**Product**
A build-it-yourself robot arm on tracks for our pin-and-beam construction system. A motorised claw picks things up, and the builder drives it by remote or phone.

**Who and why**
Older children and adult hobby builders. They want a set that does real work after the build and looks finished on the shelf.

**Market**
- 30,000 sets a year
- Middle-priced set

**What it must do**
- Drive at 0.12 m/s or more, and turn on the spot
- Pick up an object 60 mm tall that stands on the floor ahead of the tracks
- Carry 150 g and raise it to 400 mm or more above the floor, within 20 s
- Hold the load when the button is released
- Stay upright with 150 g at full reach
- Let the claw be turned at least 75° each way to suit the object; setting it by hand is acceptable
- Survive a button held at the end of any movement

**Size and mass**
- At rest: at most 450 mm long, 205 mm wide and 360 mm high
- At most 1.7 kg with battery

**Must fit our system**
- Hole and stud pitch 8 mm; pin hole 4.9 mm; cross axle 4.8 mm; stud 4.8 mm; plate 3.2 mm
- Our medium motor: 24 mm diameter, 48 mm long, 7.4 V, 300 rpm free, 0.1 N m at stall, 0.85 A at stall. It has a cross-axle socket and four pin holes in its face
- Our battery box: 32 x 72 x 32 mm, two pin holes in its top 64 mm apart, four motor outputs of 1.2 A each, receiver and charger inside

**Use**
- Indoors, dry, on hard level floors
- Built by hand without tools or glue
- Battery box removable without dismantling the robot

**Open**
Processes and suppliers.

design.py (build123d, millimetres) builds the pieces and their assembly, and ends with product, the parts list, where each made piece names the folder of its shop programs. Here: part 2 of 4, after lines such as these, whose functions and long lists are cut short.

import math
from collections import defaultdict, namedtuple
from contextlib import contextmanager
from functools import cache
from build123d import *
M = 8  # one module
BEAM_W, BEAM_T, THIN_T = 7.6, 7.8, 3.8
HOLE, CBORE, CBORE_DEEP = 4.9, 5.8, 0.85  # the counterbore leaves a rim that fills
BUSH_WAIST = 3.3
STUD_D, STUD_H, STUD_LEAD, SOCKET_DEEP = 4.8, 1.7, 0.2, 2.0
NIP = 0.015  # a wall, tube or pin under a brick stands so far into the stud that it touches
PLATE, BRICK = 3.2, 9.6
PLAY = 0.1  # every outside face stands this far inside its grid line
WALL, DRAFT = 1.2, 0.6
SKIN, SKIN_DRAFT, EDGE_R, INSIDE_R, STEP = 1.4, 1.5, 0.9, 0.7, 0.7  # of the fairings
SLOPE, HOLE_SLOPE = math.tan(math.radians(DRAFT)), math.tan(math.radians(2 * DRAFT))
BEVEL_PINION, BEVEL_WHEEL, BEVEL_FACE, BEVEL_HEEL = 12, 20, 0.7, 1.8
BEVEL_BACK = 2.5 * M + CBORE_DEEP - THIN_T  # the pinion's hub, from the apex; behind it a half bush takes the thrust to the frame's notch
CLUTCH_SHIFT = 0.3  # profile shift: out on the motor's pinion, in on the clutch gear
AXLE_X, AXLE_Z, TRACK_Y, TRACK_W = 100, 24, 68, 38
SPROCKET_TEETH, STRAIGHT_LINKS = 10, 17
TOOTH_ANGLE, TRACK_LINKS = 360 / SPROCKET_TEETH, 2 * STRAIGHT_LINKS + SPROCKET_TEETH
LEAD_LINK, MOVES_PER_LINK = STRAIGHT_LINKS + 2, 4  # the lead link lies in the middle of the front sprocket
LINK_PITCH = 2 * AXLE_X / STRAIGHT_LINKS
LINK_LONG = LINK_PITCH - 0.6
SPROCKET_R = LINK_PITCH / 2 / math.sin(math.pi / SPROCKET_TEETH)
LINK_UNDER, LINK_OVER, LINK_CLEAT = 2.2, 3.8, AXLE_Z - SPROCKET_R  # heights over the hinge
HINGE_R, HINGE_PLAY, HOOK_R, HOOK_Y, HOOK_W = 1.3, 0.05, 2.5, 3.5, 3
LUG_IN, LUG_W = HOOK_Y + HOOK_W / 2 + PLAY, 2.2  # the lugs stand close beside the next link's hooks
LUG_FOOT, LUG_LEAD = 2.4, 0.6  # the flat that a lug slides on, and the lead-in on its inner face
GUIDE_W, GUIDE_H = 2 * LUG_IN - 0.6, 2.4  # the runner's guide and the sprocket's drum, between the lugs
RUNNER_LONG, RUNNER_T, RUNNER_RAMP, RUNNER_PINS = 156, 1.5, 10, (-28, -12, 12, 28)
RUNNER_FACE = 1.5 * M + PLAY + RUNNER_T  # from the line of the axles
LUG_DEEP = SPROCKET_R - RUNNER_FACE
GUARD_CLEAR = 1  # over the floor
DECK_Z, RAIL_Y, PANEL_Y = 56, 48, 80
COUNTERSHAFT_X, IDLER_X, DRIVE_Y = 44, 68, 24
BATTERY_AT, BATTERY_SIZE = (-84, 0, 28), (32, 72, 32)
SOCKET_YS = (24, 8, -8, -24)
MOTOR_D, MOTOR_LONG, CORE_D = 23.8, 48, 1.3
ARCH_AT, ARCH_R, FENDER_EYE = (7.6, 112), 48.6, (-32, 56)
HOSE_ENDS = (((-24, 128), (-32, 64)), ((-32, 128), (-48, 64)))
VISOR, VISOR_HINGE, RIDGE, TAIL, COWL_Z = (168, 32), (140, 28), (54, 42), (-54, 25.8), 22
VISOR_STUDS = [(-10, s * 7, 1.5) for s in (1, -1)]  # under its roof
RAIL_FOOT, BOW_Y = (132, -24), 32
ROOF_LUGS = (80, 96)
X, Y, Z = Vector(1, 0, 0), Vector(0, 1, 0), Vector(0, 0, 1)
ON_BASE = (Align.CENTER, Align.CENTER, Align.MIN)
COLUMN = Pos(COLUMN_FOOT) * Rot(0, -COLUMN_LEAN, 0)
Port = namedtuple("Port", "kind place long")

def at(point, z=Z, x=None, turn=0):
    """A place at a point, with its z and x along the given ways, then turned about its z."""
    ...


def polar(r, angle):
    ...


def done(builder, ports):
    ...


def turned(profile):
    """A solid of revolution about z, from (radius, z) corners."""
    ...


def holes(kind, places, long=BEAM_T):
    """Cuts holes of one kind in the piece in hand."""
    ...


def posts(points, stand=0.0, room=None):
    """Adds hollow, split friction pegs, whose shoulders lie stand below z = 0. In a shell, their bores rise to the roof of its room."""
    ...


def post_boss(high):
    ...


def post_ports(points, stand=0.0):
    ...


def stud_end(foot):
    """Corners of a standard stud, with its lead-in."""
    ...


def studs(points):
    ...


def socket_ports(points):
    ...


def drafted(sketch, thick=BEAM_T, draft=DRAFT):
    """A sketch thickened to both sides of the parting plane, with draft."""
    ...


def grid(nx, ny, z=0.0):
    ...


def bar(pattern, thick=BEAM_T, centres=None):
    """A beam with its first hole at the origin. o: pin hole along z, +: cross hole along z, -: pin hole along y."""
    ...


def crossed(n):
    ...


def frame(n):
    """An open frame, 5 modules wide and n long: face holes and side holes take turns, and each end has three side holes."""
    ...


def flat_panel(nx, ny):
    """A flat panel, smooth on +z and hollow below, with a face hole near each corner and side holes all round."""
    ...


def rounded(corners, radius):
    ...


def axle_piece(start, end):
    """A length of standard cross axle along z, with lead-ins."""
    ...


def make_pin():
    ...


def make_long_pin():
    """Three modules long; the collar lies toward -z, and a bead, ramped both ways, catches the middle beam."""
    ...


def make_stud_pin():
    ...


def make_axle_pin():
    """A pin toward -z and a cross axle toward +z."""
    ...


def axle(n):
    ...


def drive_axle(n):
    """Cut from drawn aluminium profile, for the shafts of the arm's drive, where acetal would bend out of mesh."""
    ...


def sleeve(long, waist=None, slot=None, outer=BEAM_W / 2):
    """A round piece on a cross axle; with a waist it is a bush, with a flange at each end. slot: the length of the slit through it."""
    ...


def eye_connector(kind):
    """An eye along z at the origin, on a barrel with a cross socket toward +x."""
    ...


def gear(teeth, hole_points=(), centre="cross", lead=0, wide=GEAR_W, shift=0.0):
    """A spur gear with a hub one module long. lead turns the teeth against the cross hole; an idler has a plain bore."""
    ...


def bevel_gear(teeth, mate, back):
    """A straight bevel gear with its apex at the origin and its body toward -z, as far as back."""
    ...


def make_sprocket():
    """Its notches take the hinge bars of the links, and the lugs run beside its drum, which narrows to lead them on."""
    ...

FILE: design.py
@cache
def make_track_link():
    """The tread faces +z. Two hooks at -x snap over the bar of the link behind; the lugs are ramped for both ways of running."""
    hinge = LINK_PITCH / 2
    heel = HOOK_R + PLAY - hinge
    with BuildPart() as link:
        with BuildSketch(Plane.XY.offset(LINK_UNDER)):
            Rectangle(LINK_LONG, TRACK_W)
        extrude(amount=LINK_OVER - LINK_UNDER)
        with BuildSketch(Plane.XY.offset(LINK_OVER)):
            with Locations((-4.2, 0), (-0.6, 0), (2.2, 0)):
                Rectangle(1.2, TRACK_W)
            with Locations((-0.6, M), (-0.6, -M)):
                Circle(3.3)
            with Locations((-0.6, 0)):
                Circle(2.2)
        extrude(amount=LINK_CLEAT - LINK_OVER)
        with BuildSketch(Plane.XY.offset(LINK_UNDER + 0.9)):  # blind, over the lugs
            with Locations((-0.6, M), (-0.6, -M)):
                Circle(HOLE / 2)
            with Locations((-0.6, 0)):
                Circle(1.2)
        extrude(amount=3, mode=Mode.SUBTRACT)
        with Locations((hinge, 0, 0)):
            Box(6, 2 * LUG_IN, 3 * M, mode=Mode.SUBTRACT)
            Cylinder(HINGE_R, 2 * LUG_IN + LUG_W, rotation=(90, 0, 0))
        with BuildPart(mode=Mode.PRIVATE) as lug:
            with BuildSketch(Plane.XZ.offset(-LUG_IN)):
                with Locations((hinge, 0)):
                    Circle(1.9)
                Polygon((-LUG_FOOT / 2, -LUG_DEEP), (LUG_FOOT / 2, -LUG_DEEP), (hinge, -1.9), (hinge, LINK_UNDER),
                        (heel, LINK_UNDER), (heel, -3.9), align=None)
            extrude(amount=-LUG_W)
            with BuildSketch(Plane.YZ):
                Polygon((LUG_IN, -LUG_DEEP), (LUG_IN + LUG_LEAD, -LUG_DEEP), (LUG_IN, 1.4 - LUG_DEEP), align=None)
            extrude(amount=M, both=True, mode=Mode.SUBTRACT)
            with BuildSketch(Plane.XZ.offset(-LUG_IN)):  # a gusset joins it to the hook
                Polygon((heel, -0.5), (-1, LINK_UNDER), (heel, LINK_UNDER), align=None)
            extrude(amount=HOOK_W + PLAY)
        add([lug.part, mirror(lug.part, Plane.XZ, mode=Mode.PRIVATE)])
        for side in (1, -1):
            with BuildSketch(Plane.XZ.offset(side * HOOK_Y)):
                Polygon((-hinge, 0), (heel, -0.5), (heel, LINK_UNDER), (-hinge, LINK_UNDER), align=None)
                with Locations((-hinge, 0)):
                    Circle(HOOK_R)
                    Circle(HINGE_R + HINGE_PLAY, mode=Mode.SUBTRACT)
                    Rectangle(2 * HINGE_R - 0.3, 3, align=(Align.CENTER, Align.MAX), mode=Mode.SUBTRACT)
            extrude(amount=HOOK_W / 2, both=True)
    return done(link, [])


@cache
def make_runner():
    """Carries one run of a track from sprocket to sprocket: the lugs slide on its floor, on both sides of a guide.

    The origin lies on the line of the axles. Floor and guide taper at both ends; a keel with four pin holes lies toward -y.
    """
    end, flat, under, rib = RUNNER_LONG / 2, RUNNER_LONG / 2 - RUNNER_RAMP, RUNNER_FACE - RUNNER_T, 1.5
    with BuildPart() as runner:
        with BuildSketch(Plane.XZ):
            half = [(flat, under), (end, under - 0.5), (end, under + 0.6), (flat, RUNNER_FACE)]
            Polygon(*half, *[(-x, z) for x, z in reversed(half)], align=None)
        extrude(amount=M - 0.3, both=True)
        with BuildPart(mode=Mode.PRIVATE) as guide:
            with BuildSketch(Plane.XY.offset(under)):
                for side in (1, -1):
                    edge = [(x, side * (GUIDE_W / 2 - inward)) for x, inward in ((-end, 1.5), (-flat, 0), (flat, 0), (end, 1.5))]
                    Polygon(*edge, *[(x, y - side * rib) for x, y in reversed(edge)], align=None)
            extrude(amount=RUNNER_T + GUIDE_H, dir=Z)
            with BuildSketch(Plane.XZ):
                half = [(end, under), (end, RUNNER_FACE), (flat, RUNNER_FACE + GUIDE_H)]
                Polygon(*half, *[(-x, z) for x, z in reversed(half)], align=None)
            extrude(amount=M, both=True, mode=Mode.INTERSECT)
        add(guide.part)
        with BuildPart(mode=Mode.PRIVATE) as keel:
            with BuildSketch(Plane.XY.offset(under)):
                with Locations((0, -M / 2)):
                    Rectangle(2 * flat, rib)
                    with Locations(*[(x, 0) for x in RUNNER_PINS]):
                        Rectangle(BEAM_T, BEAM_T)
            extrude(amount=-BEAM_T - PLAY, taper=DRAFT)
        add(keel.part)
        ports = holes("hole", [at((x, -M / 2, M), Y) for x in RUNNER_PINS])
    return done(runner, ports)


# ---------------------------------------------------------------- Plates, tiles and slopes


def studded(outline, socket_points, stud_points=(), high=PLATE, roof=None, inside=None):
    """A hollow element that stands on z = 0. It nips each stud on a few lines: at its walls, and at a tube between four studs or a pin between two.

    roof: a body that cuts its top. inside: the outline of its room, where that doesn't follow the outside.
    """
    inside = inside or offset(outline, amount=STUD_D / 2 - NIP + PLAY - M / 2, mode=Mode.PRIVATE)
    spots = {(x, y) for x, y, _ in socket_points}
    tubes = [(x + M / 2, y + M / 2) for x, y in sorted(spots) if {(x + M, y), (x, y + M), (x + M, y + M)} <= spots]
    pins = [(x + M / 2, y) for x, y in sorted(spots) if (x + M, y) in spots and not tubes]
    wall = lambda r, slope: [(r, 0), (r, SOCKET_DEEP), (r + high * slope, SOCKET_DEEP + high)]
    tube = turned([*wall(M / math.sqrt(2) - STUD_D / 2 + NIP, HOLE_SLOPE), *reversed(wall(STUD_D / 2 - 0.05, -HOLE_SLOPE))])
    pin = turned([(0, 0), *wall(M / 2 - STUD_D / 2 + NIP, SLOPE), (0, SOCKET_DEEP + high)])
    with BuildPart() as room:
        if high > PLATE:
            extrude(inside.moved(Pos(0, 0, SOCKET_DEEP)), amount=high - WALL - SOCKET_DEEP, taper=DRAFT)
        if roof:
            add(roof.moved(Pos(0, 0, -WALL)), mode=Mode.INTERSECT)
        extrude(inside, amount=SOCKET_DEEP)
        if tubes or pins:
            add([tube.moved(Pos(point)) for point in tubes] + [pin.moved(Pos(point)) for point in pins], mode=Mode.SUBTRACT)
    with BuildPart() as element:
        extrude(outline, amount=high, taper=DRAFT)
        if roof:
            add(roof, mode=Mode.INTERSECT)
        add(room.part, mode=Mode.SUBTRACT)
        ports = socket_ports(socket_points) + (studs(stud_points) if stud_points else [])
    return done(element, ports)


def stud_room(nx=1):
    """The room under a row of studs, with its corners cut round."""
    with BuildSketch() as room:
        RectangleRounded((nx - 1) * M + STUD_D - 2 * NIP, STUD_D - 2 * NIP, WALL)
    return room.sketch


def footprint(nx, ny):
    with BuildSketch() as outline:
        Rectangle(nx * M - 2 * PLAY, ny * M - 2 * PLAY)
    return outline.sketch


def plate(nx, ny, high=PLATE):
    return studded(footprint(nx, ny), grid(nx, ny), grid(nx, ny, high), high)


def tile(nx, ny):
    return studded(footprint(nx, ny), grid(nx, ny))


def curved_slope(nx, ny):
    """Two plates high at -x, and from there in an arc down to one plate at +x."""
    end, high = nx * M / 2, 2 * PLATE
    with BuildPart() as roof:
        with BuildSketch(Plane.XZ):
            with BuildLine():
                TangentArc((-end, high - PLAY), (end, PLATE - 0.4), tangent=(1, 0))
                Polyline((end, PLATE - 0.4), (end, -PLATE), (-end, -PLATE), (-end, high - PLAY))
            make_face()
        extrude(amount=ny * M, both=True)
    return studded(footprint(nx, ny), grid(nx, ny), high=high, roof=roof.part)


def round_outline(d):
    with BuildSketch() as outline:
        Circle(d / 2)
    return outline.sketch


@cache
def make_round_tile():
    return studded(round_outline(M - 2 * PLAY), grid(1, 1), inside=stud_room())


@cache
def make_round_brick():
    return studded(round_outline(M - 2 * PLAY), grid(1, 1), grid(1, 1, BRICK), BRICK, inside=round_outline(STUD_D - 2 * NIP))


@cache
def make_half_round_tile():
    """Round toward +x."""
    with BuildSketch() as outline:
        Circle(M / 2 - PLAY)
        Rectangle(M / 2 - PLAY, M - 2 * PLAY, align=(Align.MAX, Align.CENTER))
    return studded(outline.sketch, grid(1, 1), inside=stud_room())


@cache
def make_grille():
    """Three bars, which its two ends join."""
    slot = 1.6
    body = studded(footprint(2, 1), [], inside=stud_room(2))
    with BuildPart() as grille:
        add(body)
        with Locations(*[(0, s * (STUD_D / 2 - NIP - slot / 2), WALL) for s in (1, -1)]):
            Box(2 * M, slot, PLATE, align=ON_BASE, mode=Mode.SUBTRACT)
    return done(grille, socket_ports(grid(2, 1)))


@cache
def make_clip_tile():
    with BuildPart() as clip:
        add(base := tile(1, 1))
        with BuildSketch(Plane.XY.offset(PLATE)):
            with Locations((0, 2.3), (0, -2.3)):
                Rectangle(3.2, 1.4)
        extrude(amount=3.6, taper=3)
    return done(clip, base.ports)


@cache
def make_pointed_tile():
    with BuildSketch() as outline:
        half = M / 2 - PLAY
        Polygon((-half, -half), (half, -half), (12, -0.6), (12, 0.6), (half, half), (-half, half), align=None)
    with BuildSketch() as inside:
        add(stud_room())
        Polygon((half, -2.2), (8, -0.6), (8, 0.6), (half, 2.2), align=None)
    return studded(outline.sketch, grid(1, 1), inside=inside.sketch)


@cache
def make_guard_plate():
    """Half a round plate, with its straight edge on the y axis."""
    with BuildSketch() as outline:
        Circle(3 * M - PLAY)
        with Locations((PLAY, 0)):
            Rectangle(4 * M, 2 * (AXLE_Z - GUARD_CLEAR), align=(Align.MIN, Align.CENTER), mode=Mode.INTERSECT)  # flat ends
    points = [(x + 1.5 * M, y) for x, y, _ in grid(3, 6) if math.hypot(x + 1.5 * M, y) < 2.6 * M]
    return studded(outline.sketch, [(x, y, 0) for x, y in points if abs(y) < 2 * M], [(x, y, PLATE) for x, y in points])


@cache
def make_peg_plate():
    """A plate 2 x 3 on two pegs, which sets studs half a module off the holes, with a pin hole beside it toward +x."""
    points, eye = [(0, -M / 2), (0, M / 2)], Pos(1.5 * M, 0)
    with BuildPart() as element:
        extrude(footprint(2, 3), amount=PLATE, taper=DRAFT)
        with BuildSketch():
            with Locations(eye):
                Rectangle(M / 2 + 1, 5, align=(Align.MAX, Align.CENTER))
        extrude(amount=PLATE, taper=DRAFT)
        extrude(round_outline(BEAM_W).moved(eye), amount=M - PLAY, taper=DRAFT)
        posts(points)
        ports = studs(grid(2, 3, PLATE)) + post_ports(points) + holes("hole", [eye * Pos(0, 0, M / 2)])
    return done(element, ports)


DISC_STUDS = [(*polar(2.5 * M, a), 0) for a in (math.degrees(math.asin(0.2)), math.degrees(math.acos(0.2)))]  # half a module from a quarter's ends


@cache
def make_disc_hub():
    thick = PLATE - 0.8
    with BuildPart() as hub:
        extrude(round_outline(6 * M - 1), amount=thick, taper=DRAFT)
        add(turned([(0, -M / 2 + PLAY), (3.6, -M / 2 + PLAY), (3.7, 0), (0, 0)]))
        with BuildSketch():
            with PolarLocations(12.5, 8, 22.5):
                RectangleRounded(5, 2.4, 1)
        extrude(amount=PLATE + 1, taper=3)
        with BuildSketch():
            with PolarLocations(2.5 * M - 0.5, 12, 15):
                Circle(3.3)
                Circle(STUD_D / 2 - 0.1, mode=Mode.SUBTRACT)
        extrude(amount=-STUD_H)
        with PolarLocations(12.5, 8):
            Cylinder(HOLE / 2, M, mode=Mode.SUBTRACT)
        ports = studs([tuple((Rot(0, 0, a) * Pos(x, y, thick)).position) for a in range(0, 360, 90) for x, y, _ in DISC_STUDS])
        ports += holes("cross", [Pos(0, 0, -0.75)], 6.3)
    return done(hub, ports)


@cache
def make_disc_tile():
    """A quarter of a disc's white ring."""
    wall = M / 2 - STUD_D / 2 + NIP
    with BuildPart() as ring:
        add(turned([(2 * M, 0), (3 * M, 0), (3 * M - 0.1, 4.2), (3 * M - 0.6, 4.7), (2 * M + 0.6, 4.7), (2 * M + 0.1, 4.2)]))
        with BuildSketch():
            with Locations((PLAY, PLAY)):
                Rectangle(4 * M, 4 * M, align=Align.MIN)
        extrude(amount=M, taper=2 * DRAFT, mode=Mode.INTERSECT)
        with BuildSketch():
            Circle(3 * M - wall)
            Circle(2 * M + wall, mode=Mode.SUBTRACT)
            with Locations((wall, wall)):
                Rectangle(4 * M, 4 * M, align=Align.MIN, mode=Mode.INTERSECT)
        extrude(amount=2.9, mode=Mode.SUBTRACT)
    return done(ring, socket_ports(DISC_STUDS))


@cache
def make_disc_boss():
    with BuildPart() as boss:
        add(turned([(0, 0), (3.7, 0), (3.8, 5), (M - 1.5, 5), (M - 1.4, 0), (M, 0), (M - 0.1, 6), (M - 0.6, 6.5), (0, 6.5)]))
        ports = holes("cross", [Pos(0, 0, 3.25)], 6.5)
    return done(boss, ports)


# ---------------------------------------------------------------- Fairings and flexible rails


def inset(corners, by):
    """A polygon moved inward. A third number rounds its corner with that radius."""
    points = [Vector(c[:2]) for c in corners]
    hand = math.copysign(1, sum(a.cross(b).Z for a, b in zip(points, points[1:] + points[:1])))
    moved, radii = [], []
    for before, here, after, corner in zip(points[-1:] + points, points, points[1:] + points[:1], corners):
        first, second = Z.cross((here - before).normalized()), Z.cross((after - here).normalized())
        moved.append(here + (first + second) * (hand * by / (1 + first.dot(second))))
        if len(corner) > 2:
            radii.append((moved[-1], corner[2] - by * math.copysign(1, hand * first.cross(second).Z)))
    with BuildSketch() as outline:
        Polygon(*moved[:: int(hand)], align=None)
        for point, radius in radii:
            fillet(outline.vertices().sort_by_distance(point)[0], radius)
    return outline.sketch


def creases(body):
    """The edges above z = 0 at which two faces meet at an angle."""
    sides = defaultdict(list)
    for face in body.faces():
        for edge in face.edges():
            sides[edge].append(face.normal_at(edge @ 0.5))
    return [edge for edge, ways in sides.items() if (edge @ 0.5).Z > 0.01 and ways[0].get_angle(ways[-1]) > 12]


def hull(plan, high, side=(), end=(), facets=(), wall=0.0):
    """A fairing's body, or with wall the room inside it: its plan with draft, cut to its top lines and facets, with round edges.

    side: the top line in x and z; end: in y and z. facets: three points of each.
    """
    with BuildPart() as body:
        extrude(inset(plan, wall), amount=high - wall, taper=SKIN_DRAFT)
        for plane, line in ((Plane.XZ, side), (Plane.YZ, end)):
            if line:
                with BuildSketch(plane):
                    add(inset([(line[0][0], -M), *line, (line[-1][0], -M)], wall))
                extrude(amount=25 * M, both=True, mode=Mode.INTERSECT)
        for a, b, c in ([Vector(point) for point in facet] for facet in facets):
            way = (b - a).cross(c - a)
            split(bisect_by=Plane(a, z_dir=way * way.Z).offset(-wall), keep=Keep.BOTTOM)
        fillet(creases(body.part), INSIDE_R if wall else EDGE_R)
    return body.part


def fairing(shape, peg_points, stand=0.0, dimples=(), steps=(), bar_holes=(), hand=1):
    """A shell that is open toward -z, on pegs whose shoulders lie stand below its rim.

    shape: the words of its hull. dimples: (x, y, floor). steps: bodies that stand proud of it.
    """
    high = shape["high"] + STEP
    room = hull(**shape, wall=SKIN)
    with BuildPart() as bosses:
        for x, y in peg_points:
            add(post_boss(high).moved(Pos(x, y)))
        for x, y, floor in dimples:
            add(turned([(0, floor - WALL), (3.6, floor - WALL), (3.6 + high * HOLE_SLOPE, high), (0, high)]).moved(Pos(x, y)))
    with BuildPart() as shell:
        add([hull(**shape), *steps])
        add(room.cut(bosses.part), mode=Mode.SUBTRACT)
        for x, y, floor in dimples:
            add(turned([(0, floor), (HOLE / 2, floor), (HOLE / 2 + high * HOLE_SLOPE, high + 1), (0, high + 1)]).moved(Pos(x, y)), mode=Mode.SUBTRACT)
        posts(peg_points, stand, room)
        ports = holes("bar hole", bar_holes, THIN_T)
        if hand < 0:
            mirror(about=Plane.XZ, mode=Mode.REPLACE)
    return done(shell, ports + post_ports([(x, hand * y) for x, y in peg_points], stand))


def pad(corners, foot, high=STEP):
    """A raised face on a fairing's flat top."""
    return extrude(rounded(corners, EDGE_R).moved(Pos(0, 0, foot - 0.3)), amount=high + 0.3, dir=Z, taper=10, mode=Mode.PRIVATE)


# The column's fairings are drawn as seen from the right, in the column's own x and z.
@cache
def make_fender():
    """A wheel arch, one plate off the column's side: a lip, a step, a flare and a flat flange, with a low block at the top."""
    plan = [(-12.2, 54), (-12.2, 162), (-33, 163, 5), (-44, 146, 40), (-53, 118, 40), (-52, 96, 30), (-45, 72, 20), (-36, 60), (-29, 54)]
    block = dict(plan=[(-12.6, 160), (-12.6, 172), (-29, 172), (-29.5, 160)], high=2.2)
    points, lip = [(-48, ARCH_AT[1]), (-24, 64)], 7

    def band(wall):
        crest = [(0.2, lip), (2.4, lip), (2.6, lip - STEP)] if not wall else [(0.2, lip - STEP, wall + INSIDE_R), (2.6, lip - STEP)]
        line = [(-0.2, -M), *crest, (13, 3.6), (3 * M, 3.2), (3 * M, -M)]
        with BuildPart() as arch:
            with BuildSketch(Plane.XZ):
                add(inset([(ARCH_R + r, *rest) for r, *rest in line], wall))
            revolve(axis=Axis.Z)
        with BuildPart() as body:
            add(hull(plan, lip + 2, wall=wall))
            add(arch.part.moved(Pos(ARCH_AT)), mode=Mode.INTERSECT)
        return body.part

    room = band(SKIN)
    with BuildPart() as fender:
        add([band(0), hull(**block)])
        with BuildPart(mode=Mode.PRIVATE) as bosses:
            add([post_boss(M).moved(Pos(point)) for point in points])
        add(room.cut(bosses.part), mode=Mode.SUBTRACT)
        add(turned([(0, PLAY - PLATE), (3.7, PLAY - PLATE), (3.8, 0), (3.6, M - PLATE), (0, M - PLATE)]).moved(Pos(FENDER_EYE)))
        posts(points, PLATE, room)
        ports = post_ports(points, PLATE) + holes("cross", [Pos(*FENDER_EYE, M / 2 - PLATE)], M)
    return done(fender, ports)


def foot_fairing(hand):
    """Pointed at the foot and round at the back, with a notch and two pin holes along its front."""
    plan = [(-4.3, 51.8), (-25, 51.8), (-25, 31, 30), (-13.5, 15.6), (-9.5, 16), (-8, 20.5), (-4.3, 23.5), (-4.3, 37.5), (-10, 37.5), (-10, 45.5), (-4.3, 45.5)]
    shape = dict(plan=plan, high=2 * M, side=[(-28, 0), (-19, M, 12), (0, M)])
    return fairing(shape, [(-16, 40), (-16, 32)], dimples=[(-10, 33, 3), (-10.5, 23.8, 3)], hand=hand)


@cache
def make_side_wing():
    """A broad, flat panel over the column's rear beam, from under the fender down to its eye."""
    plan = [(-44.3, 103), (-57.5, 102), (-58, 90, 20), (-52.5, 52), (-39, 44), (-36.3, 48), (-36.3, 79), (-44.3, 83)]
    return fairing(dict(plan=plan, high=PLATE - PLAY), [(-48, 64), (-48, 96)])


def wing(hand):
    plan = [(38, 10), (100, 10), (100, 27.8), (62, 27.8), (38, 24)]
    return fairing(dict(plan=plan, high=2 * M, side=[(36, 3), (54, 9, 30), (104, 9)]), [(72, 24), (88, 24)], hand=hand)


# The boom's covers are drawn in the boom's own x, with y across it (cowls) or up (side fairings).
@cache
def make_right_wedge():
    """Flat facets: a side, a shoulder and a top that falls to the tail."""
    plan = [(9.9, -12.3), (-42.5, -12.3), (-42.5, -16.5), (-39, -21.5), (9.9, -28.6)]
    facets = [((10, -28, 10.5), (-30, -22.5, 9.5), (10, -17, 23)), ((0, 0, 21), (0, -M, 21), (-38, 0, 15))]
    return fairing(dict(plan=plan, high=4 * M, facets=facets), [(0, -24)], COWL_Z - 20, [(4.5, -20.5, 12)])


@cache
def make_right_cowl():
    """A quarter round that falls to a point in front."""
    plan = [(10.1, -12.3), (10.1, -27.9), (73, -27.9), (61, -12.3)]
    shape = dict(plan=plan, high=4 * M, end=[(-29, 8), (-23, 23.5, 12), (-10, 23.5)], facets=[((36, 0, 24), (36, -M, 24), (73, 0, 10))])
    return fairing(shape, [(16, -24), (32, -24)], dimples=[(38, -23, 12)])


@cache
def make_left_cowl():
    plan = [(-38, 12.3), (-38, 23), (0, 27.6), (61.5, 27.6), (61.5, 12.3)]
    return fairing(dict(plan=plan, high=4 * M, side=[(-42, 6), (6, 16), (64, 8)]), [(40, 24), (56, 24)], COWL_Z - 20)


@cache
def make_spine_cowl():
    high = 19
    shape = dict(plan=[(-44, -12), (61.5, -12), (61.5, 12), (-44, 12)], high=4 * M, side=[(-47, 3), (-8, high, 70), (40, high, 30), (64, 11)])
    ribs = [pad([(x - 1.5, -7), (x + 1.5, -7), (x + 1.5, 7), (x - 1.5, 7)], high) for x in (10, 16, 22)]
    shell = fairing(shape, [(40, M), (56, M)], COWL_Z - 20, steps=ribs)
    eye_x, eye_z = TAIL[0], TAIL[1] - COWL_Z
    with BuildPart() as lug:
        with BuildSketch(Plane.XZ):
            with Locations((eye_x, eye_z)):
                Circle(eye_z)
            Polygon((eye_x - eye_z - 0.1, 0), (-43, 0), (-43, 3), (eye_x, 2 * eye_z), (eye_x - eye_z, eye_z), align=None)
        extrude(amount=M, both=True)
        with BuildSketch(Plane.YZ):
            Trapezoid(BEAM_T, M, 90 - 2 * DRAFT, align=(Align.CENTER, Align.MIN))
        extrude(amount=2 * eye_x, mode=Mode.INTERSECT)
    with BuildPart() as cowl:
        add([shell, lug.part])
        ports = holes("cross", [at((eye_x, 0, eye_z), Y)])
    return done(cowl, shell.ports + ports)


@cache
def make_boom_cover():
    """A quarter round with a scalloped rear edge, and a raised band at its front."""
    face, back, top = -27.9, -12.7, 24
    quarter = lambda out: [(face - 1.5 - out, 6), (-24 - out, top + out, 13 + out), (-10, top + out)]
    plan = [(76.5, back), (81, -19, 8), (76.5, face), (126, face), (126, back)]
    band = hull([(118, back + 0.2), (118, face - STEP), (127, face - STEP), (127, back + 0.2)], 4 * M, end=quarter(STEP))
    bars = [at((x, face + 0.8, z), -Y) for x, z in ((83, 6), (122.5, 8))]
    return fairing(dict(plan=plan, high=4 * M, end=quarter(0)), [(88, -24), (104, -16)], dimples=[(93, -23, 13)], steps=[band], bar_holes=bars)


@cache
def make_boom_skirt():
    """A fin with a bevelled edge, and a stepped strip that runs forward from it."""
    high = BEAM_T - STEP
    plan = [(21, -4.2), (26, -18), (40, -17.5, 20), (54, -11.8, 10), (87, -11.8), (88, -9.8), (100, -9.8), (100, -4.2)]
    steps = [pad([(55, -7.6), (55, -10.8), (86, -10.8), (86, -7.6)], high), pad([(23.5, -5.4), (27, -15.6), (38, -15.2), (52, -9.6), (52, -5.4)], high)]
    return fairing(dict(plan=plan, high=high), [(48, -8), (80, -8)], steps=steps)


@cache
def make_boom_chin():
    """Scalloped round the end of the flank's beam, with two pin holes in a raised end."""
    high = BEAM_T - STEP
    plan = [(100.3, -4.4), (100.3, -11.6), (108, -12), (121, -16.5), (127, -15), (127, 3.8), (104, 3.8), (104.5, -3, 3)]
    step = pad([(116.5, 2.7), (116.5, -13), (121, -15.2), (125.8, -14), (125.8, 2.7)], high)
    return fairing(dict(plan=plan, high=high), [(104, -8), (112, -8)], dimples=[(121.2, -1, 4), (121.2, -9, 4)], steps=[step])


@cache
def make_boom_roof():
    """A curved sheet over the boom, with an axle boss at each end, three ribs above and two lugs below. Drawn in the boom's x and z."""
    wide, thick = 3 * M - 2 * PLAY, 2.2
    line = [RIDGE, (68, 34.5), (92, 27), (118, 25.5), VISOR_HINGE]
    with BuildPart() as roof:
        for side in (1, -1):
            loft([strip(line, thick), strip(line, thick - 1.2 * wide * SLOPE).moved(Pos(0, 0, side * wide / 2))], ruled=True)
        with BuildSketch(mode=Mode.PRIVATE) as bosses:
            with Locations(RIDGE, VISOR_HINGE):
                Circle(BEAM_T / 2)
        drafted(bosses.sketch, wide, 2 * DRAFT)
        with BuildSketch(mode=Mode.PRIVATE) as lugs:
            for x, top_y in zip(ROOF_LUGS, (29.8, 26.4)):
                with Locations((x, 2 * M)):
                    Circle(BEAM_W / 2)
                    Rectangle(2.4, top_y - 2 * M, align=(Align.CENTER, Align.MIN))
        drafted(lugs.sketch)
        with BuildSketch(mode=Mode.PRIVATE) as ribs:
            with Locations(*[Pos(x, z) * Rot(0, 0, -10) for x, z in ((88, 28.8), (95, 27.6), (102, 26.8))]):
                RectangleRounded(3, 2.2, 0.6)
        drafted(ribs.sketch, 14, 2 * DRAFT)
        ports = holes("hole", [Pos(x, 2 * M) for x in ROOF_LUGS]) + holes("cross", [Pos(RIDGE), Pos(VISOR_HINGE)], wide)
    return done(roof, ports)

@cache
def make_visor():
    """A broad panel with a flat front, which has two pin holes and a window under them. Two cheeks run back to its hinge.

    The origin lies between the two axle stubs on its sides.
    """
    hinge_x, hinge_z = VISOR_HINGE[0] - VISOR[0], VISOR_HINGE[1] - VISOR[1]
    front, back, side, inner, low = BEAM_T / 2, hinge_x - BEAM_T / 2, 2.5 * M - PLAY, 1.5 * M + PLAY, -M
    with BuildPart() as visor:
        with BuildSketch(mode=Mode.PRIVATE) as outline:
            with Locations(((front + back) / 2, 0)):
                RectangleRounded(front - back, 2 * side, 1)
            with Locations((back, 0)):  # round the end of the roof
                Rectangle(2 * M + 1, 2 * inner, mode=Mode.SUBTRACT)
        drafted(outline.sketch, 4 * M)
        with BuildSketch(Plane.XZ):
            add(inset([(front + 1, front), (-M, front, 40), (back - 1, 1.6), (back - 1, low), (front + 1, low)], 0))
        extrude(amount=3 * M, both=True, mode=Mode.INTERSECT)
        with BuildPart(mode=Mode.SUBTRACT):
            half = [(front - SKIN - 0.2, inner), (CBORE_DEEP - front, inner), (CBORE_DEEP - front, side - SKIN),
                    (hinge_x + M / 2, side - SKIN), (hinge_x + M / 2, inner + SKIN), (back + M + 2.2, inner + SKIN)]
            plan = [(x, y, INSIDE_R) for x, y in half] + [(x, -y, INSIDE_R) for x, y in reversed(half)]
            loft([inset(plan, rise * SLOPE).moved(Pos(0, 0, low + rise)) for rise in (0, 2 * M)], ruled=True)
            with BuildSketch(Plane.XZ):
                Polygon((front, front - SKIN), (-M, front - SKIN - 0.1), (back, 1.7 - SKIN), (back, -2 * M), (front, -2 * M), align=None)
            extrude(amount=3 * M, both=True, mode=Mode.INTERSECT)
        with BuildSketch(Plane.XY.offset(low)):  # pockets under the pin holes
            with Locations((0.4, 2 * M), (0.4, -2 * M)):
                Rectangle(4, 4.8)
        extrude(amount=M / 2, taper=2 * DRAFT, mode=Mode.SUBTRACT)
        with BuildSketch(Plane.YZ.offset(front + 1)):  # the window
            with Locations((0, low - 1)):
                Trapezoid(2 * inner - 1, M - 2, 70, align=(Align.CENTER, Align.MIN))
        extrude(amount=back - M, mode=Mode.SUBTRACT)
        stubs = [at((0, s * 2.5 * M, 0), Y * s) for s in (1, -1)]
        add([axle_piece(-1, M - 2 * PLAY).moved(stub) for stub in stubs])
        hung = [at(point, -Z) for point in VISOR_STUDS]
        add([turned([(0, -1.5), (3.4, -1.5), (3.3, 0), (STUD_D / 2, 0), *stud_end(0), (0, STUD_H)]).moved(place) for place in hung])
        ports = [Port("stud", place * Pos(0, 0, 1), 2) for place in hung]
        ports += holes("side hole", [at((0, s * 2 * M, 0), X) for s in (1, -1)])
        ports += holes("blind cross", [at((hinge_x, s * 2 * M, hinge_z), Y * s) for s in (1, -1)], M)
    return done(visor, ports + [Port("axle", stub * Pos(0, 0, M / 2), M) for stub in stubs])


def strip(line, thick):
    """A curved strip along a line."""
    with BuildSketch() as band:
        with BuildLine():
            top = Spline(*[(x, y + thick / 2) for x, y in line])
            low = Spline(*[(x, y - thick / 2) for x, y in line])
            Line(top @ 0, low @ 0)
            Line(top @ 1, low @ 1)
        make_face()
    return band.sketch


def flexible_rail(points, start_way, end_way, d=4.4, rib_d=5.4, ribs=3):
    """A soft rod in the xy plane, with a cross axle and so many ribs at each end. It is moulded in the curve it is fitted in."""
    path = Edge.make_spline([Vector(p) for p in points], tangents=[Vector(start_way), Vector(end_way)])
    ends = [at(points[0], -Vector(start_way), Z), at(points[-1], Vector(end_way), Z)]
    with BuildPart() as rail:
        with BuildSketch(Plane(path @ 0, x_dir=Z, z_dir=path % 0)):
            Circle(d / 2)
        sweep(path=path)
        add([axle_piece(-1, M - 2 * PLAY).moved(end) for end in ends])
        count = int(path.length / 2.6)
        rib = turned([(0, -0.8), (d / 2 + 0.2, -0.8), (rib_d / 2, -0.45), (rib_d / 2, 0.45), (d / 2 + 0.2, 0.8), (0, 0.8)])
        add([rib.moved(at(path @ (k / count), path % (k / count), Z)) for k in range(1, count) if min(k, count - k) <= ribs])
    return done(rail, [Port("axle", end * Pos(0, 0, M / 2), M) for end in ends])


@cache
def make_column_rail():
    """From the column's front down to the deck, drawn in the carrier's x and z."""
    on_column = lambda x, z: tuple((COLUMN * Pos(x, 0, z)).position)[::2]
    return flexible_rail([on_column(M, 108), on_column(M, 70), on_column(M + 0.6, 36), (32, 69.5), (48, DECK_Z + M)], (0.6, -0.8), (1, 0))


@cache
def make_disc_rail():
    top, foot = (VISOR[0] - M / 2, VISOR[1]), (RAIL_FOOT[0], RAIL_FOOT[1] + M / 2)
    return flexible_rail([top, (146, 29), (135.5, 20), (131, 4), foot], (-1, 0), (0, -1))


def ribbed_hose(ends, through):
    (top_x, top_z), (low_x, low_z) = ends
    return flexible_rail([(top_x, top_z - M / 2), *through, (low_x, low_z + M / 2)], (0, -1), (0, -1), rib_d=6.6, ribs=math.inf)


@cache
def make_front_hose():
    return ribbed_hose(HOSE_ENDS[0], [(-27, 110), (-35, 96), (-37, 80)])


@cache
def make_rear_hose():
    return ribbed_hose(HOSE_ENDS[1], [(-36, 111), (-47, 97), (-52, 80)])


# ---------------------------------------------------------------- Bought units (all


@cache
def make_motor():
    """The system's medium motor. Its face lies on z = 0, with four standard pin holes round the output."""
    with BuildPart() as case:
        r = MOTOR_D / 2
        add(turned([(0, -PLAY), (r, -PLAY), (r, -19), (r - 0.4, -19), (r - 0.4, 3 - MOTOR_LONG), (r - 3, PLAY - MOTOR_LONG), (0, PLAY - MOTOR_LONG)]))
        add(turned([(0, 0), (3.7, 0), (3.7, -9), (4.6, -9), (4.6, -11.2), (0, -11.2)]), mode=Mode.SUBTRACT)
        ports = holes("hole", [Pos(*polar(M, a), -M / 2) for a in range(0, 360, 90)])
    return done(case, ports)


@cache
def make_motor_output():
    with BuildPart() as output:
        add(turned([(0, -PLAY), (3.6, -PLAY), (3.6, -9.1), (4.5, -9.1), (4.5, -11.1), (0, -11.1)]))
        ports = holes("blind cross", [Pos(0, 0, -M / 2)], M)
    return done(output, ports)


PLUG_SIZE, PLUG_Z = (6, 12, 5), 6


@cache
def make_battery_box():
    """Sockets, button, lamp and charging port face -x; its top has a standard pin hole at each end."""
    long, wide, high = BATTERY_SIZE
    with BuildPart() as box:
        Box(long - 2 * PLAY, wide - 2 * PLAY, high - 2 * PLAY)
        fillet(box.edges().filter_by(Axis.Y), 1.5)
        with Locations(*[(-long / 2, y, PLUG_Z) for y in SOCKET_YS]):
            Box(2 * PLUG_SIZE[0], PLUG_SIZE[1] - 0.04, PLUG_SIZE[2] - 0.04, mode=Mode.SUBTRACT)
            with Locations((0, 2, PLUG_SIZE[2] / 2)):
                Box(2 * PLUG_SIZE[0], 2.2, 2.2, mode=Mode.SUBTRACT)
        with BuildSketch(Plane.YZ.offset(PLAY - long / 2)):
            with Locations((0, -7)):
                Circle(4)
            with Locations((10, -7)):
                Circle(1.2)
        extrude(amount=-1.2)
        with BuildSketch(Plane.YZ.offset(PLAY - long / 2)):
            with Locations((-18, -7)):
                SlotOverall(8.4, 2.6)  # USB-C receptacle
        extrude(amount=6.5, mode=Mode.SUBTRACT)
        ports = holes("hole", [Pos(0, s * (wide - M) / 2, (high - M) / 2) for s in (1, -1)])
    return done(box, ports)


@cache
def make_motor_plug():
    with BuildPart() as plug:
        Box(*PLUG_SIZE, align=(Align.MIN, Align.CENTER, Align.CENTER))
        with Locations((0, 2, PLUG_SIZE[2] / 2)):
            Box(PLUG_SIZE[0], 2, 2, align=(Align.MIN, Align.CENTER, Align.CENTER))  # key
        Box(5, 14, 8, align=(Align.MAX, Align.CENTER, Align.CENTER))
    return done(plug, [])


# ---------------------------------------------------------------- The sizes in which the elements are moulded

PINION_LEAD = 180 / 8
GEAR_24_HOLES = [polar(6.6, a) for a in range(45, 360, 90)]
GEAR_CROSS_HOLES = [polar(M, a) for a in range(0, 360, 90)]
GEAR_40_HOLES = [(x, y) for x, y, _ in grid(3, 3) if x or y]


@cache
def make_beam_2():
    return bar("o" * 2)


@cache
def make_beam_3():
    return bar("o" * 3)


@cache
def make_beam_4():
    return bar("o" * 4)


@cache
def make_beam_5():
    return bar("o" * 5)


@cache
def make_beam_6():
    return bar("o" * 6)


@cache
def make_beam_7():
    return bar("o" * 7)


@cache
def make_beam_9():
    return bar("o" * 9)


@cache
def make_beam_11():
    return bar("o" * 11)


@cache
def make_beam_13():
    return bar("o" * 13)


@cache
def make_beam_15():
    return bar("o" * 15)


@cache
def make_cross_beam_6():
    return crossed(6)


@cache
def make_cross_beam_7():
    return crossed(7)


@cache
def make_cross_beam_9():
    return crossed(9)


@cache
def make_cross_beam_11():
    return crossed(11)


@cache
def make_cross_beam_13():
    return crossed(13)


@cache
def make_cross_beam_15():
    return crossed(15)


@cache
def make_axle_beam():
    return bar("++")


@cache
def make_crank():
    return bar("+oo+")


@cache
def make_finger_link():
    return bar("++o++", THIN_T)


@cache
def make_thumb_link():
    return bar("++", THIN_T)


@cache
def make_rib():
    return bar("o-oo-o-o-o-oo")


@cache
def make_panel_3x9():
    return flat_panel(9, 3)


@cache
def make_panel_3x11():
    return flat_panel(11, 3)


@cache
def make_panel_5x7():
    return flat_panel(7, 5)


@cache
def make_frame_5x3():
    return frame(3)


@cache
def make_frame_5x7():
    return frame(7)


@cache
def make_frame_5x11():
    return frame(11)


@cache
def make_axle_2():
    return axle(2)


@cache
def make_axle_3():
    return axle(3)


@cache
def make_axle_4():
    return axle(4)


@cache
def make_axle_5():
    return axle(5)


@cache
def make_axle_6():
    return axle(6)


@cache
def make_axle_7():
    return axle(7)


@cache
def make_drive_axle_7():
    return drive_axle(7)


@cache
def make_drive_axle_8():
    return drive_axle(8)


@cache
def make_drive_axle_10():
    return drive_axle(10)


@cache
def make_drive_axle_12():
    return drive_axle(12)


@cache
def make_axle_8():
    return axle(8)


@cache
def make_axle_10():
    return axle(10)


@cache
def make_axle_12():
    return axle(12)


@cache
def make_axle_14():
    return axle(14)


@cache
def make_bush():
    return sleeve(BEAM_T, BUSH_WAIST, 4.8)


@cache
def make_half_bush():
    return sleeve(THIN_T, BUSH_WAIST)


@cache
def make_sleeve():
    return sleeve(BEAM_T)


@cache
def make_long_sleeve():
    return sleeve(M + BEAM_T)


@cache
def make_strut_sleeve():
    return sleeve(3 * M + BEAM_T)


@cache
def make_eye_connector():
    return eye_connector("hole")


@cache
def make_cross_connector():
    return eye_connector("cross")


@cache
def make_gear_8():
    """On the lift motor. A tooth stands over each corner of the cross hole."""
    return gear(8, lead=PINION_LEAD, shift=CLUTCH_SHIFT)


@cache
def make_gear_12():
    return gear(12)


@cache
def make_idler_gear_16():
    return gear(16, centre="bore")


@cache
def make_idler_gear_24():
    return gear(24, GEAR_24_HOLES, "bore")


@cache
def make_gear_20():
    return gear(20)


@cache
def make_gear_24():
    return gear(24, GEAR_24_HOLES)


@cache
def make_claw_gear():
    return gear(24, GEAR_24_HOLES, lead=-360 / 24 / 3)


@cache
def make_gear_28():
    return gear(28, GEAR_CROSS_HOLES)


@cache
def make_gear_36():
    return gear(36, GEAR_CROSS_HOLES, wide=4)  # narrow, to pass the lugs of the track


@cache
def make_gear_40():
    return gear(40, GEAR_40_HOLES, "hole")


@cache
def make_disc_gear():
    return gear(40, GEAR_40_HOLES)


@cache
def make_bevel_pinion():
    return bevel_gear(BEVEL_PINION, BEVEL_WHEEL, BEVEL_BACK)


@cache
def make_bevel_wheel():
    return bevel_gear(BEVEL_WHEEL, BEVEL_PINION, 1.5 * M - PLAY)


@cache
def make_plate_1x1():
    return plate(1, 1)


@cache
def make_plate_1x3():
    return plate(3, 1)


@cache
def make_plate_1x5():
    return plate(5, 1)


@cache
def make_plate_2x2():
    return plate(2, 2)


@cache
def make_plate_2x4():
    return plate(4, 2)


@cache
def make_plate_2x7():
    return plate(7, 2)


@cache
def make_plate_2x8():
    return plate(8, 2)


@cache
def make_plate_3x4():
    return plate(4, 3)


@cache
def make_plate_4x4():
    return plate(4, 4)


@cache
def make_plate_4x10():
    return plate(10, 4)


@cache
def make_brick_3x5():
    return plate(5, 3, BRICK)


@cache
def make_brick_2x4():
    return plate(4, 2, BRICK)


@cache
def make_brick_1x4():
    return plate(4, 1, BRICK)


@cache
def make_tile_1x1():
    return tile(1, 1)


@cache
def make_tile_1x2():
    return tile(2, 1)


@cache
def make_tile_1x3():
    return tile(3, 1)


@cache
def make_tile_1x4():
    return tile(4, 1)


@cache
def make_tile_1x6():
    return tile(6, 1)


@cache
def make_tile_1x8():
    return tile(8, 1)


@cache
def make_tile_2x2():
    return tile(2, 2)


@cache
def make_tile_2x4():
    return tile(4, 2)


@cache
def make_slope_1x2():
    return curved_slope(2, 1)


@cache
def make_slope_1x4():
    return curved_slope(4, 1)


@cache
def make_slope_2x2():
    return curved_slope(2, 2)


@cache
def make_right_foot_fairing():
    return foot_fairing(1)


@cache
def make_left_foot_fairing():
    return foot_fairing(-1)


@cache
def make_right_wing():
    return wing(-1)


@cache
def make_left_wing():
    return wing(1)


# ---------------------------------------------------------------- Building: copies, joins and order

WHITE, BLACK, DARK, GREY, SILVER = "White", "Black", "Dark", "Grey", "Silver"
RED, BLUE, GOLD, YELLOW = "Red", "Blue", "Gold", "Yellow"
COLOURS = {WHITE: "#f2f2f0", BLACK: "#17181a", DARK: "#4a4b4e", GREY: "#a0a3a6", SILVER: "#a8a8a0",
           RED: "#c8171c", BLUE: "#1c4fa0", GOLD: "#c9a43c", YELLOW: "#ece04a"}
BEAMS = {2: make_beam_2, 3: make_beam_3, 4: make_beam_4, 5: make_beam_5, 6: make_beam_6, 7: make_beam_7,
         9: make_beam_9, 11: make_beam_11, 13: make_beam_13, 15: make_beam_15}
CROSS_BEAMS = {6: make_cross_beam_6, 7: make_cross_beam_7, 9: make_cross_beam_9, 11: make_cross_beam_11,
               13: make_cross_beam_13, 15: make_cross_beam_15}
AXLES = {2: make_axle_2, 3: make_axle_3, 4: make_axle_4, 5: make_axle_5, 6: make_axle_6, 7: make_axle_7,
         8: make_axle_8, 10: make_axle_10, 12: make_axle_12, 14: make_axle_14}
DRIVE_AXLES = {7: make_drive_axle_7, 8: make_drive_axle_8, 10: make_drive_axle_10, 12: make_drive_axle_12}

# What holds a male port in a female one; an axle runs free in a pin hole.
FITS = {("pin", "hole"): "snap", ("pin", "side hole"): "snap", ("peg", "hole"): "press", ("stud", "socket"): "press",
        ("axle", "cross"): "press", ("axle", "blind cross"): "press", ("axle", "hole"): None, ("axle", "side hole"): None, ("axle", "journal"): None}

Copy = namedtuple("Copy", "label name make place body")
Seat = namedtuple("Seat", "label kind point axis long")


def material_of(kind):
    if kind.endswith(("rail", "hose")):
        return "TPU"
    if kind.startswith("drive_axle"):
        return "aluminium 6061-T6"
    if kind == "gear_12":
        return "PA6-GF30"
    if kind in ("worm", "clutch_gear", "bevel_pinion", "idler_gear_16", "idler_gear_24"):  # these run on acetal
        return "PA6"
    running = {"pin", "post", "axle", "bush", "shaft", "gear", "bevel", "clutch", "track", "turntable", "spring"}
    if not kind.endswith(("beam", "bridge")) and running & set(kind.split("_")):
        return "acetal (POM)"
    return "ABS"


class Kit:
    """Takes the elements in the order of building, and notes where they meet and which way each one comes in."""

    def __init__(self):
        self.copies, self.places = {}, defaultdict(list)
        self.lines, self.meetings = defaultdict(list), defaultdict(list)
        self.joins, self.joints, self.couples, self.stops, self.limbs, self.followers = [], [], [], [], [], []
        self.loops, self.groups, self.steps, self.bench = [], [], [], []
        self.frame, self.body = Pos(), "carrier"

    def point(self, *point):
        return [round(v, 4) for v in (self.frame * Pos(*point)).position]

    def way(self, way):
        return (self.frame * Pos(way)).position - self.frame.position

    def enter(self, colour, make, place):
        """Lists a copy, and joins it to each element with a port in line with one of its own."""
        name = f"{colour} {make.__name__.removeprefix('make_').replace('_', ' ')}"
        self.places[name].append(place := self.frame * place)
        label = f"{name}-{len(self.places[name])}"
        self.copies[label] = Copy(label, name, make, place, self.body)
        for port in make().ports:
            plane = Plane(place * port.place)
            seat = Seat(label, port.kind, plane.origin, plane.z_dir, port.long)
            foot = seat.point - seat.axis * seat.point.dot(seat.axis)
            line = self.lines[tuple(round(v + 0.003, 1) for v in (*foot, *map(abs, seat.axis)))]
            for other in line:
                kinds = next((pair for pair in ((seat.kind, other.kind), (other.kind, seat.kind)) if pair in FITS), None)
                if kinds and other.label != label and (seat.point - other.point).length < (seat.long + other.long) / 2 - 0.5:
                    self.meetings[label].append((seat, other))
                    join = [label, other.label, FITS[kinds]]
                    if FITS[kinds] and self.copies[other.label].body == self.body and join not in self.joins:
                        self.joins.append(join)
            line.append(seat)
        return label

    def reach(self, labels, way):
        """The least and the most that these copies reach along a way."""
        ends = []
        for label in labels:
            middle, sides = room_of(self.copies[label].make, self.copies[label].place)
            along = lambda v: sum(a * b for a, b in zip(v, way))
            half = sum(abs(along(side)) for side in sides)
            ends += [along(middle) - half, along(middle) + half]
        return min(ends), max(ends)

    def step(self, put, labels, way):
        """way: where it comes from, or several moves; left out, it follows from the ports that meet."""
        step = {"put": put}
        if isinstance(way, list):
            step["path"] = [[round(v, 3) for v in self.way(move)] for move in way]
        elif self.bench:
            pull = Vector()
            for seat, other in (pair for label in labels for pair in self.meetings[label] if pair[1].label in self.bench):
                tip = -seat.axis if seat.kind in ("pin", "peg") else other.axis
                pull += {"socket": seat.axis, "stud": -seat.axis}.get(seat.kind, seat.point - other.point + tip / 100)
            way = tuple((self.way(way) if way else pull).normalized())
            travel = self.reach(self.bench, way)[1] - self.reach(labels, way)[0]
            step |= {"from": [round(v, 6) for v in way], "travel": math.ceil(max(travel, M) + 2)}
        self.steps.append(step)
        self.bench += labels


@cache
def box_of(make):
    return make().bounding_box(optimal=False)


@cache
def room_of(make, place):
    """A copy's box: its middle, and its three half sides."""
    box, plane = box_of(make), Plane(place)
    sides = [tuple(way * size / 2) for way, size in zip((plane.x_dir, plane.y_dir, plane.z_dir), box.size)]
    return tuple((place * Pos(box.center())).position), sides


kit = Kit()


@contextmanager
def within(frame=None, body=None):
    """What follows is placed in this frame, or belongs to this body."""
    before = kit.frame, kit.body
    kit.frame, kit.body = frame or kit.frame, body or kit.body
    yield
    kit.frame, kit.body = before


@contextmanager
def aside(name, way=None):
    """What follows is built on a bench of its own, and then put on as one."""
    before = kit.steps, kit.bench
    kit.steps, kit.bench = [], []
    yield
    kit.groups.append({"group": name, "steps": kit.steps})
    labels, (kit.steps, kit.bench) = kit.bench, before
    kit.step([f"@{name}"], labels, way)


def put(colour, make, *places, way=None):
    """One step: copies of one element, which all come in the same way. Gives the first one's label."""
    labels = [kit.enter(colour, make, place) for place in places]
    kit.step(labels, labels, way)
    return labels[0]


def across(x, y, z, turn=0):
    """A place on an axis across the robot, turned as seen from the right."""
    return at((x, y, z), -Y, X, turn)


def beam(colour, start, end, holes=Y, sizes=BEAMS, way=None):
    span = Vector(end) - Vector(start)
    return put(colour, sizes[round(span.length / M) + 1], at(start, holes, span.normalized()), way=way)


def cross_beam(colour, start, end, holes=Y, way=None):
    return beam(colour, start, end, holes, CROSS_BEAMS, way)


def shaft(colour, start, end, turn=0, way=None, sizes=AXLES):
    span = Vector(end) - Vector(start)
    axis = -Y if span.Y else span.normalized()
    return put(colour, sizes[round(span.length / M)], at(Vector(start) + span / 2, axis, turn=turn), way=way)


def drive_shaft(start, end, turn=0, way=None):
    return shaft(BLACK, start, end, turn, way, DRIVE_AXLES)


def pins(way, points, colour=BLACK, make=make_pin):
    """Pins that come from way; each point lies between two layers."""
    return put(colour, make, *[at(point, way) for point in points], way=way)


def long_pins(way, points, colour=BLACK, deep=False):
    """Each point lies in the middle layer. The short end goes in first, unless deep."""
    return put(colour, make_long_pin, *[at(point, -way if deep else way) for point in points], way=way)


def stud_pins(way, points):
    """Each point lies on the face that the stud stands on."""
    return pins(way, points, GREY, make_stud_pin)


def lay(colour, make, points, up, along):
    """Plates and tiles, one at a time."""
    return [put(colour, make, at(point, up, along)) for point in points]


def motor(place, rotor, turn, path=None):
    """The case, and the output on the rotor's body. Gives both labels."""
    case = kit.enter(DARK, make_motor, place)
    with within(body=rotor):
        labels = [case, kit.enter(RED, make_motor_output, place * Rot(0, 0, turn))]
    kit.step(labels, labels, path or place.position - (place * Pos(0, 0, 1)).position)
    return labels


def hinge(name, on, point, axis=-Y, moves=None, **more):
    kit.joints.append({"name": name, "type": "hinge", "on": on, "moves": moves or name, "at": kit.point(*point),
                       "axis": [round(v, 6) for v in kit.way(axis)], **more})


def couple(follows, drive, ratio, *between):
    kit.couples.append({"follows": follows, "drive": drive, "ratio": ratio, "between": list(between)})


def detent(name, spring, wheel, box, root, axis, angle):
    """The arm of a spring that lies in the box bends about its root, and rides over a wheel's teeth."""
    kit.limbs.append({"name": name, "of": spring, "box": box, "at": kit.point(*root), "axis": [round(v, 6) for v in kit.way(axis)], "range": [0, angle]})
    kit.followers.append({"joint": name, "between": [name, wheel], "toward": -1})


def meshing(centre, teeth, turn, mate_centre, mate_teeth):
    """How far a gear's mate is turned, so that tooth meets gap."""
    toward = math.degrees(math.atan2(mate_centre[1] - centre[1], mate_centre[0] - centre[0]))
    return (toward + 180 - (turn - toward) * teeth / mate_teeth + 180 / mate_teeth) % (360 / mate_teeth)


# ---------------------------------------------------------------- The carrier. Points are holes of the grid.

SIDES = {1: "left", -1: "right"}
DRIVES = {}  # the motor of each driven joint: its case and its output
SPROCKETS = {}


def track_drive(s):
    """Motor, bevel pair and three spur gears, 3 to 1, up to the front sprocket."""
    out, side, y = Y * s, SIDES[s], s * DRIVE_Y
    track, idler, counter, rotor = (f"{side} {name}" for name in ("track", "idler", "countershaft", "rotor"))
    idler_turn = meshing((AXLE_X, 0), 36, 0, (IDLER_X, 0), 28)
    counter_turn = meshing((IDLER_X, 0), 28, idler_turn, (COUNTERSHAFT_X, 0), 20)
    rotor_turn = 180 / BEVEL_PINION - s * counter_turn * BEVEL_WHEEL / BEVEL_PINION
    apex, face_x, gear_y = (COUNTERSHAFT_X, y, AXLE_Z), COUNTERSHAFT_X - 3.5 * M, s * (RAIL_Y + M)
    pins(-out, [(x, s * 44, AXLE_Z) for x in (28, 60)])
    with aside(f"{side} drive"):
        put(BLACK, make_frame_5x7, Pos(apex))
        with within(body=rotor):
            pinion = put(GREY, make_bevel_pinion, at(apex, X, Y, rotor_turn), way=Z)
            put(GREY, make_half_bush, at((COUNTERSHAFT_X - BEVEL_BACK - THIN_T / 2, y, AXLE_Z), X, Y, rotor_turn), way=Z)
            shaft(BLACK, (face_x - M, y, AXLE_Z), (face_x + 3 * M, y, AXLE_Z), rotor_turn, -X)
        pins(-X, [(face_x, y + d, AXLE_Z) for d in (-M, M)])
        DRIVES[track] = motor(at((face_x, y, AXLE_Z), X), rotor, rotor_turn)
    with within(body=counter):
        wheel = put(GREY, make_bevel_wheel, at(apex, -out, X, s * counter_turn), way=[X * M, Z * -40])
        shaft(BLACK, (COUNTERSHAFT_X, s * 4, AXLE_Z), (COUNTERSHAFT_X, s * TRACK_Y, AXLE_Z), counter_turn, out)
        first = put(BLACK, make_gear_20, across(COUNTERSHAFT_X, gear_y, AXLE_Z, counter_turn))
    with within(body=idler), aside(idler):
        shaft(GREY, (IDLER_X, s * 44, AXLE_Z), (IDLER_X, s * TRACK_Y, AXLE_Z), idler_turn)
        second = put(BLACK, make_gear_28, across(IDLER_X, gear_y, AXLE_Z, idler_turn), way=out)
    for body, x, make in ((track, AXLE_X, make_gear_36), (f"{side} rear sprocket", -AXLE_X, make_bush)):
        with within(body=body), aside(f"{body} axle"):
            shaft(GREY, (x, s * 44, AXLE_Z), (x, s * (PANEL_Y + 1.5 * M), AXLE_Z))
            beside = put(BLACK, make, across(x, gear_y, AXLE_Z))
            SPROCKETS[body] = put(BLACK, make_sprocket, across(x, s * TRACK_Y, AXLE_Z), way=out)
        hinge(body, "carrier", (x, s * TRACK_Y, AXLE_Z))
        if body == track:
            couple(idler, track, -36 / 28, second, beside)
    hinge(idler, "carrier", (IDLER_X, gear_y, AXLE_Z))
    hinge(counter, "carrier", (COUNTERSHAFT_X, gear_y, AXLE_Z))
    hinge(rotor, "carrier", (face_x, y, AXLE_Z), X)
    couple(counter, idler, -28 / 20, first, second)
    couple(rotor, counter, -s * BEVEL_WHEEL / BEVEL_PINION, pinion, wheel)


def side_panel(s):
    """Two panels, a strip of tiles above and below, and a bearing eye at each end."""
    y = s * PANEL_Y
    put(WHITE, make_panel_3x11, at((-5.5 * M, y, AXLE_Z), Y * s))
    pins(X, [(0, y, AXLE_Z + d) for d in (-M, M)])
    put(WHITE, make_panel_3x11, at((5.5 * M, y, AXLE_Z), Y * s))
    for up in (1, -1):
        z = AXLE_Z + up * 1.5 * M
        stud_pins(Z * up, [(x, y, z) for x in (-68, -36, -20, 20, 36, 68)])
        lay(WHITE, make_tile_1x8, [(x, y, z) for x in (-56, 56)], Z * up, X)
        lay(WHITE, make_tile_1x6, [(0, y, z)], Z * up, X)
    for end in (1, -1):
        pins(X * end, [(end * (AXLE_X - 1.5 * M), y, AXLE_Z)], BLUE, make_axle_pin)
        put(GREY, make_eye_connector, at((end * AXLE_X, y, AXLE_Z), Y, X * -end))


def guard(s):
    """The half-round plate beside the front sprocket's gear, with stacked plates, and a connector with a stub under them."""
    inward, layer = Y * -s, lambda n: s * (RAIL_Y - M / 2 - n * PLATE)
    put(GREY, make_peg_plate, at((88, layer(0), 32), inward, -Z))
    lay(WHITE, make_plate_2x2, [(84, layer(1), 32)], inward, X)
    with aside(f"{SIDES[s]} guard"):
        put(WHITE, make_guard_plate, at((92, layer(1), AXLE_Z), inward, X))
        lay(WHITE, make_plate_2x4, [(92, layer(2), 32)], inward, X)
    lay(WHITE, make_plate_2x2, [(92, layer(n), 32) for n in (3, 4)], inward, X)
    pins(inward, [(88, s * 36, 20)], BLUE)
    beam(GREY, (88, s * 32, 20), (96, s * 32, 20))
    stud_pins(inward, [(96, s * 28, 20)])
    lay(GREY, make_round_tile, [(96, s * 28, 20)], inward, X)


def chassis_side(s):
    """Rails, posts, drive, sprockets, runners and side panel."""
    out, p = Y * s, lambda x, y, z: (x, s * y, z)
    beam(DARK, p(-AXLE_X, RAIL_Y, 24), p(-4, RAIL_Y, 24))
    pins(-out, [p(x, 44, 24) for x in (-92, -76, -36, -4)])
    for x in (-92, -76, -36, -4):
        beam(DARK, p(x, 40, 16), p(x, 40, 48))
    pins(out, [p(x, 44, z) for x in (-92, -36, -4) for z in (16, 32)])
    for start, end, z in ((-92, 20, 16), (-92, -28, 32), (-20, 92, 32)):
        beam(DARK, p(start, RAIL_Y, z), p(end, RAIL_Y, z))
    pins(-out, [p(12, 44, 16), p(12, 44, 32), p(60, 44, 32)])
    beam(DARK, p(12, 40, 16), p(12, 40, 48))
    beam(DARK, p(60, 40, 32), p(60, 40, 48))
    pins(out, [p(12, 44, 24)])
    beam(DARK, p(4, RAIL_Y, 24), p(AXLE_X, RAIL_Y, 24))
    track_drive(s)

    # Inside the track: the outer bearings of the gears, a runner below and above them, and the posts for the panel
    pins(out, [p(-52, 52, 32), p(-52, 52, 16), p(20, 52, 16)])
    long_pins(out, [p(-28, 56, 16), p(-28, 56, 32), p(28, 56, 32), p(4, 56, 24), p(20, 56, 24)], BLUE)
    beam(BLACK, p(4, 56, 24), p(20, 56, 24))
    for up in (-1, 1):
        beam(BLACK, p(-52, 56, AXLE_Z + up * M), p(28, 56, AXLE_Z + up * M))
    pins(out, [p(28, 60, 16)])
    beam(BLACK, p(-12, 64, 24), p(IDLER_X, 64, 24))
    for up in (-1, 1):
        put(BLACK, make_runner, at(p(0, TRACK_Y, AXLE_Z), Z * up, X * (s * up)), way=out)
    pins(out, [p(x, 68, z) for x in (-12, 12) for z in (16, 24)])
    long_pins(out, [p(x, 72, 32) for x in (-12, 12)])
    for x in (-12, 12):
        beam(GREY, p(x, 72, 16), p(x, 72, 32))
    with aside(f"{SIDES[s]} side panel", out):
        side_panel(s)
    for body, x in ((f"{SIDES[s]} track", AXLE_X), (f"{SIDES[s]} rear sprocket", -AXLE_X)):
        with within(body=body):
            put(WHITE, make_bush, across(x, s * (PANEL_Y + M), AXLE_Z))

    # The beams that carry the column and the deck
    pins(-out, [p(x, 36, 40) for x in (-36, -4, 12)] + [p(x, 36, 48) for x in (-92, -76, -36, 12, 60)])
    beam(DARK, p(-36, 32, 40), p(44, 32, 40))
    for start, end, xs in ((-52, 60, (-44, 20, 36)), (-60, -100, (-100, -68))):
        cross_beam(DARK, p(start, 32, 48), p(end, 32, 48))
        pins(Z, [p(x, 32, 52) for x in xs])
        cross_beam(WHITE, p(start, 32, DECK_Z), p(end, 32, DECK_Z))
    guard(s)


def chassis_middle():
    """Stacked up from the left side to the right: the keel, the two middle panels of the deck and the smooth wall of the bow."""
    long_pins(-Y, [(x, 0, AXLE_Z) for x in (28, 60)], BLUE)
    beam(BLACK, (28, 0, AXLE_Z), (60, 0, AXLE_Z), way=-Y)
    row = lambda y, *xs: [(x, y, DECK_Z) for x in xs]
    long_pins(-Y, row(32, 44, -60, -76), deep=True)
    pins(-Y, row(28, 60))
    put(WHITE, make_panel_5x7, at((-76, 0, DECK_Z), Z, Y), way=-Y)
    with aside("front deck", -Y):
        put(WHITE, make_panel_5x7, at((52, 0, DECK_Z), Z, Y))
        pins(-Z, [(68, y, 52) for y in (-16, 16)])
        put(WHITE, make_panel_3x9, at((68, 0, 40), X, Y))
    long_pins(-Y, row(-32, 44, -60, -76))
    pins(-Y, row(-28, 60))


def battery():
    """The box hangs on two pins under the deck, and pulls straight down and out."""
    x, _, z = BATTERY_AT
    long, wide, high = BATTERY_SIZE
    pins(-Z, [(x, s * (wide - M) / 2, z + high / 2) for s in SIDES])
    box = put(GREY, make_battery_box, Pos(BATTERY_AT))
    for y in SOCKET_YS:
        kit.joins.append([put(BLACK, make_motor_plug, Pos(x - long / 2, y, z + PLUG_Z), way=-X), box, "press"])


def link_slope(place):
    """How far a link has turned since it left the top run; its place is counted in pitches from the top of the rear sprocket."""
    laps, place = divmod(place, TRACK_LINKS / 2)
    tilt = lambda part: math.degrees(math.asin(SPROCKET_R * (1 - math.cos(math.radians(max(part, 0) * TOOTH_ANGLE))) / LINK_PITCH))
    if place < STRAIGHT_LINKS:
        return 180 * laps + tilt(place + 1 - STRAIGHT_LINKS)
    if place > TRACK_LINKS / 2 - 1:
        return 180 * laps + 180 - tilt(TRACK_LINKS / 2 - place)
    return 180 * laps + (place + 0.5 - STRAIGHT_LINKS) * TOOTH_ANGLE


def hung_on(k):
    """The neighbour of link k that lies toward the lead link."""
    return k - 1 if 0 < (k - LEAD_LINK) % TRACK_LINKS < TRACK_LINKS / 2 else k + 1


def link_name(s, k):
    return f"{SIDES[s]} link {k % TRACK_LINKS + 1}"
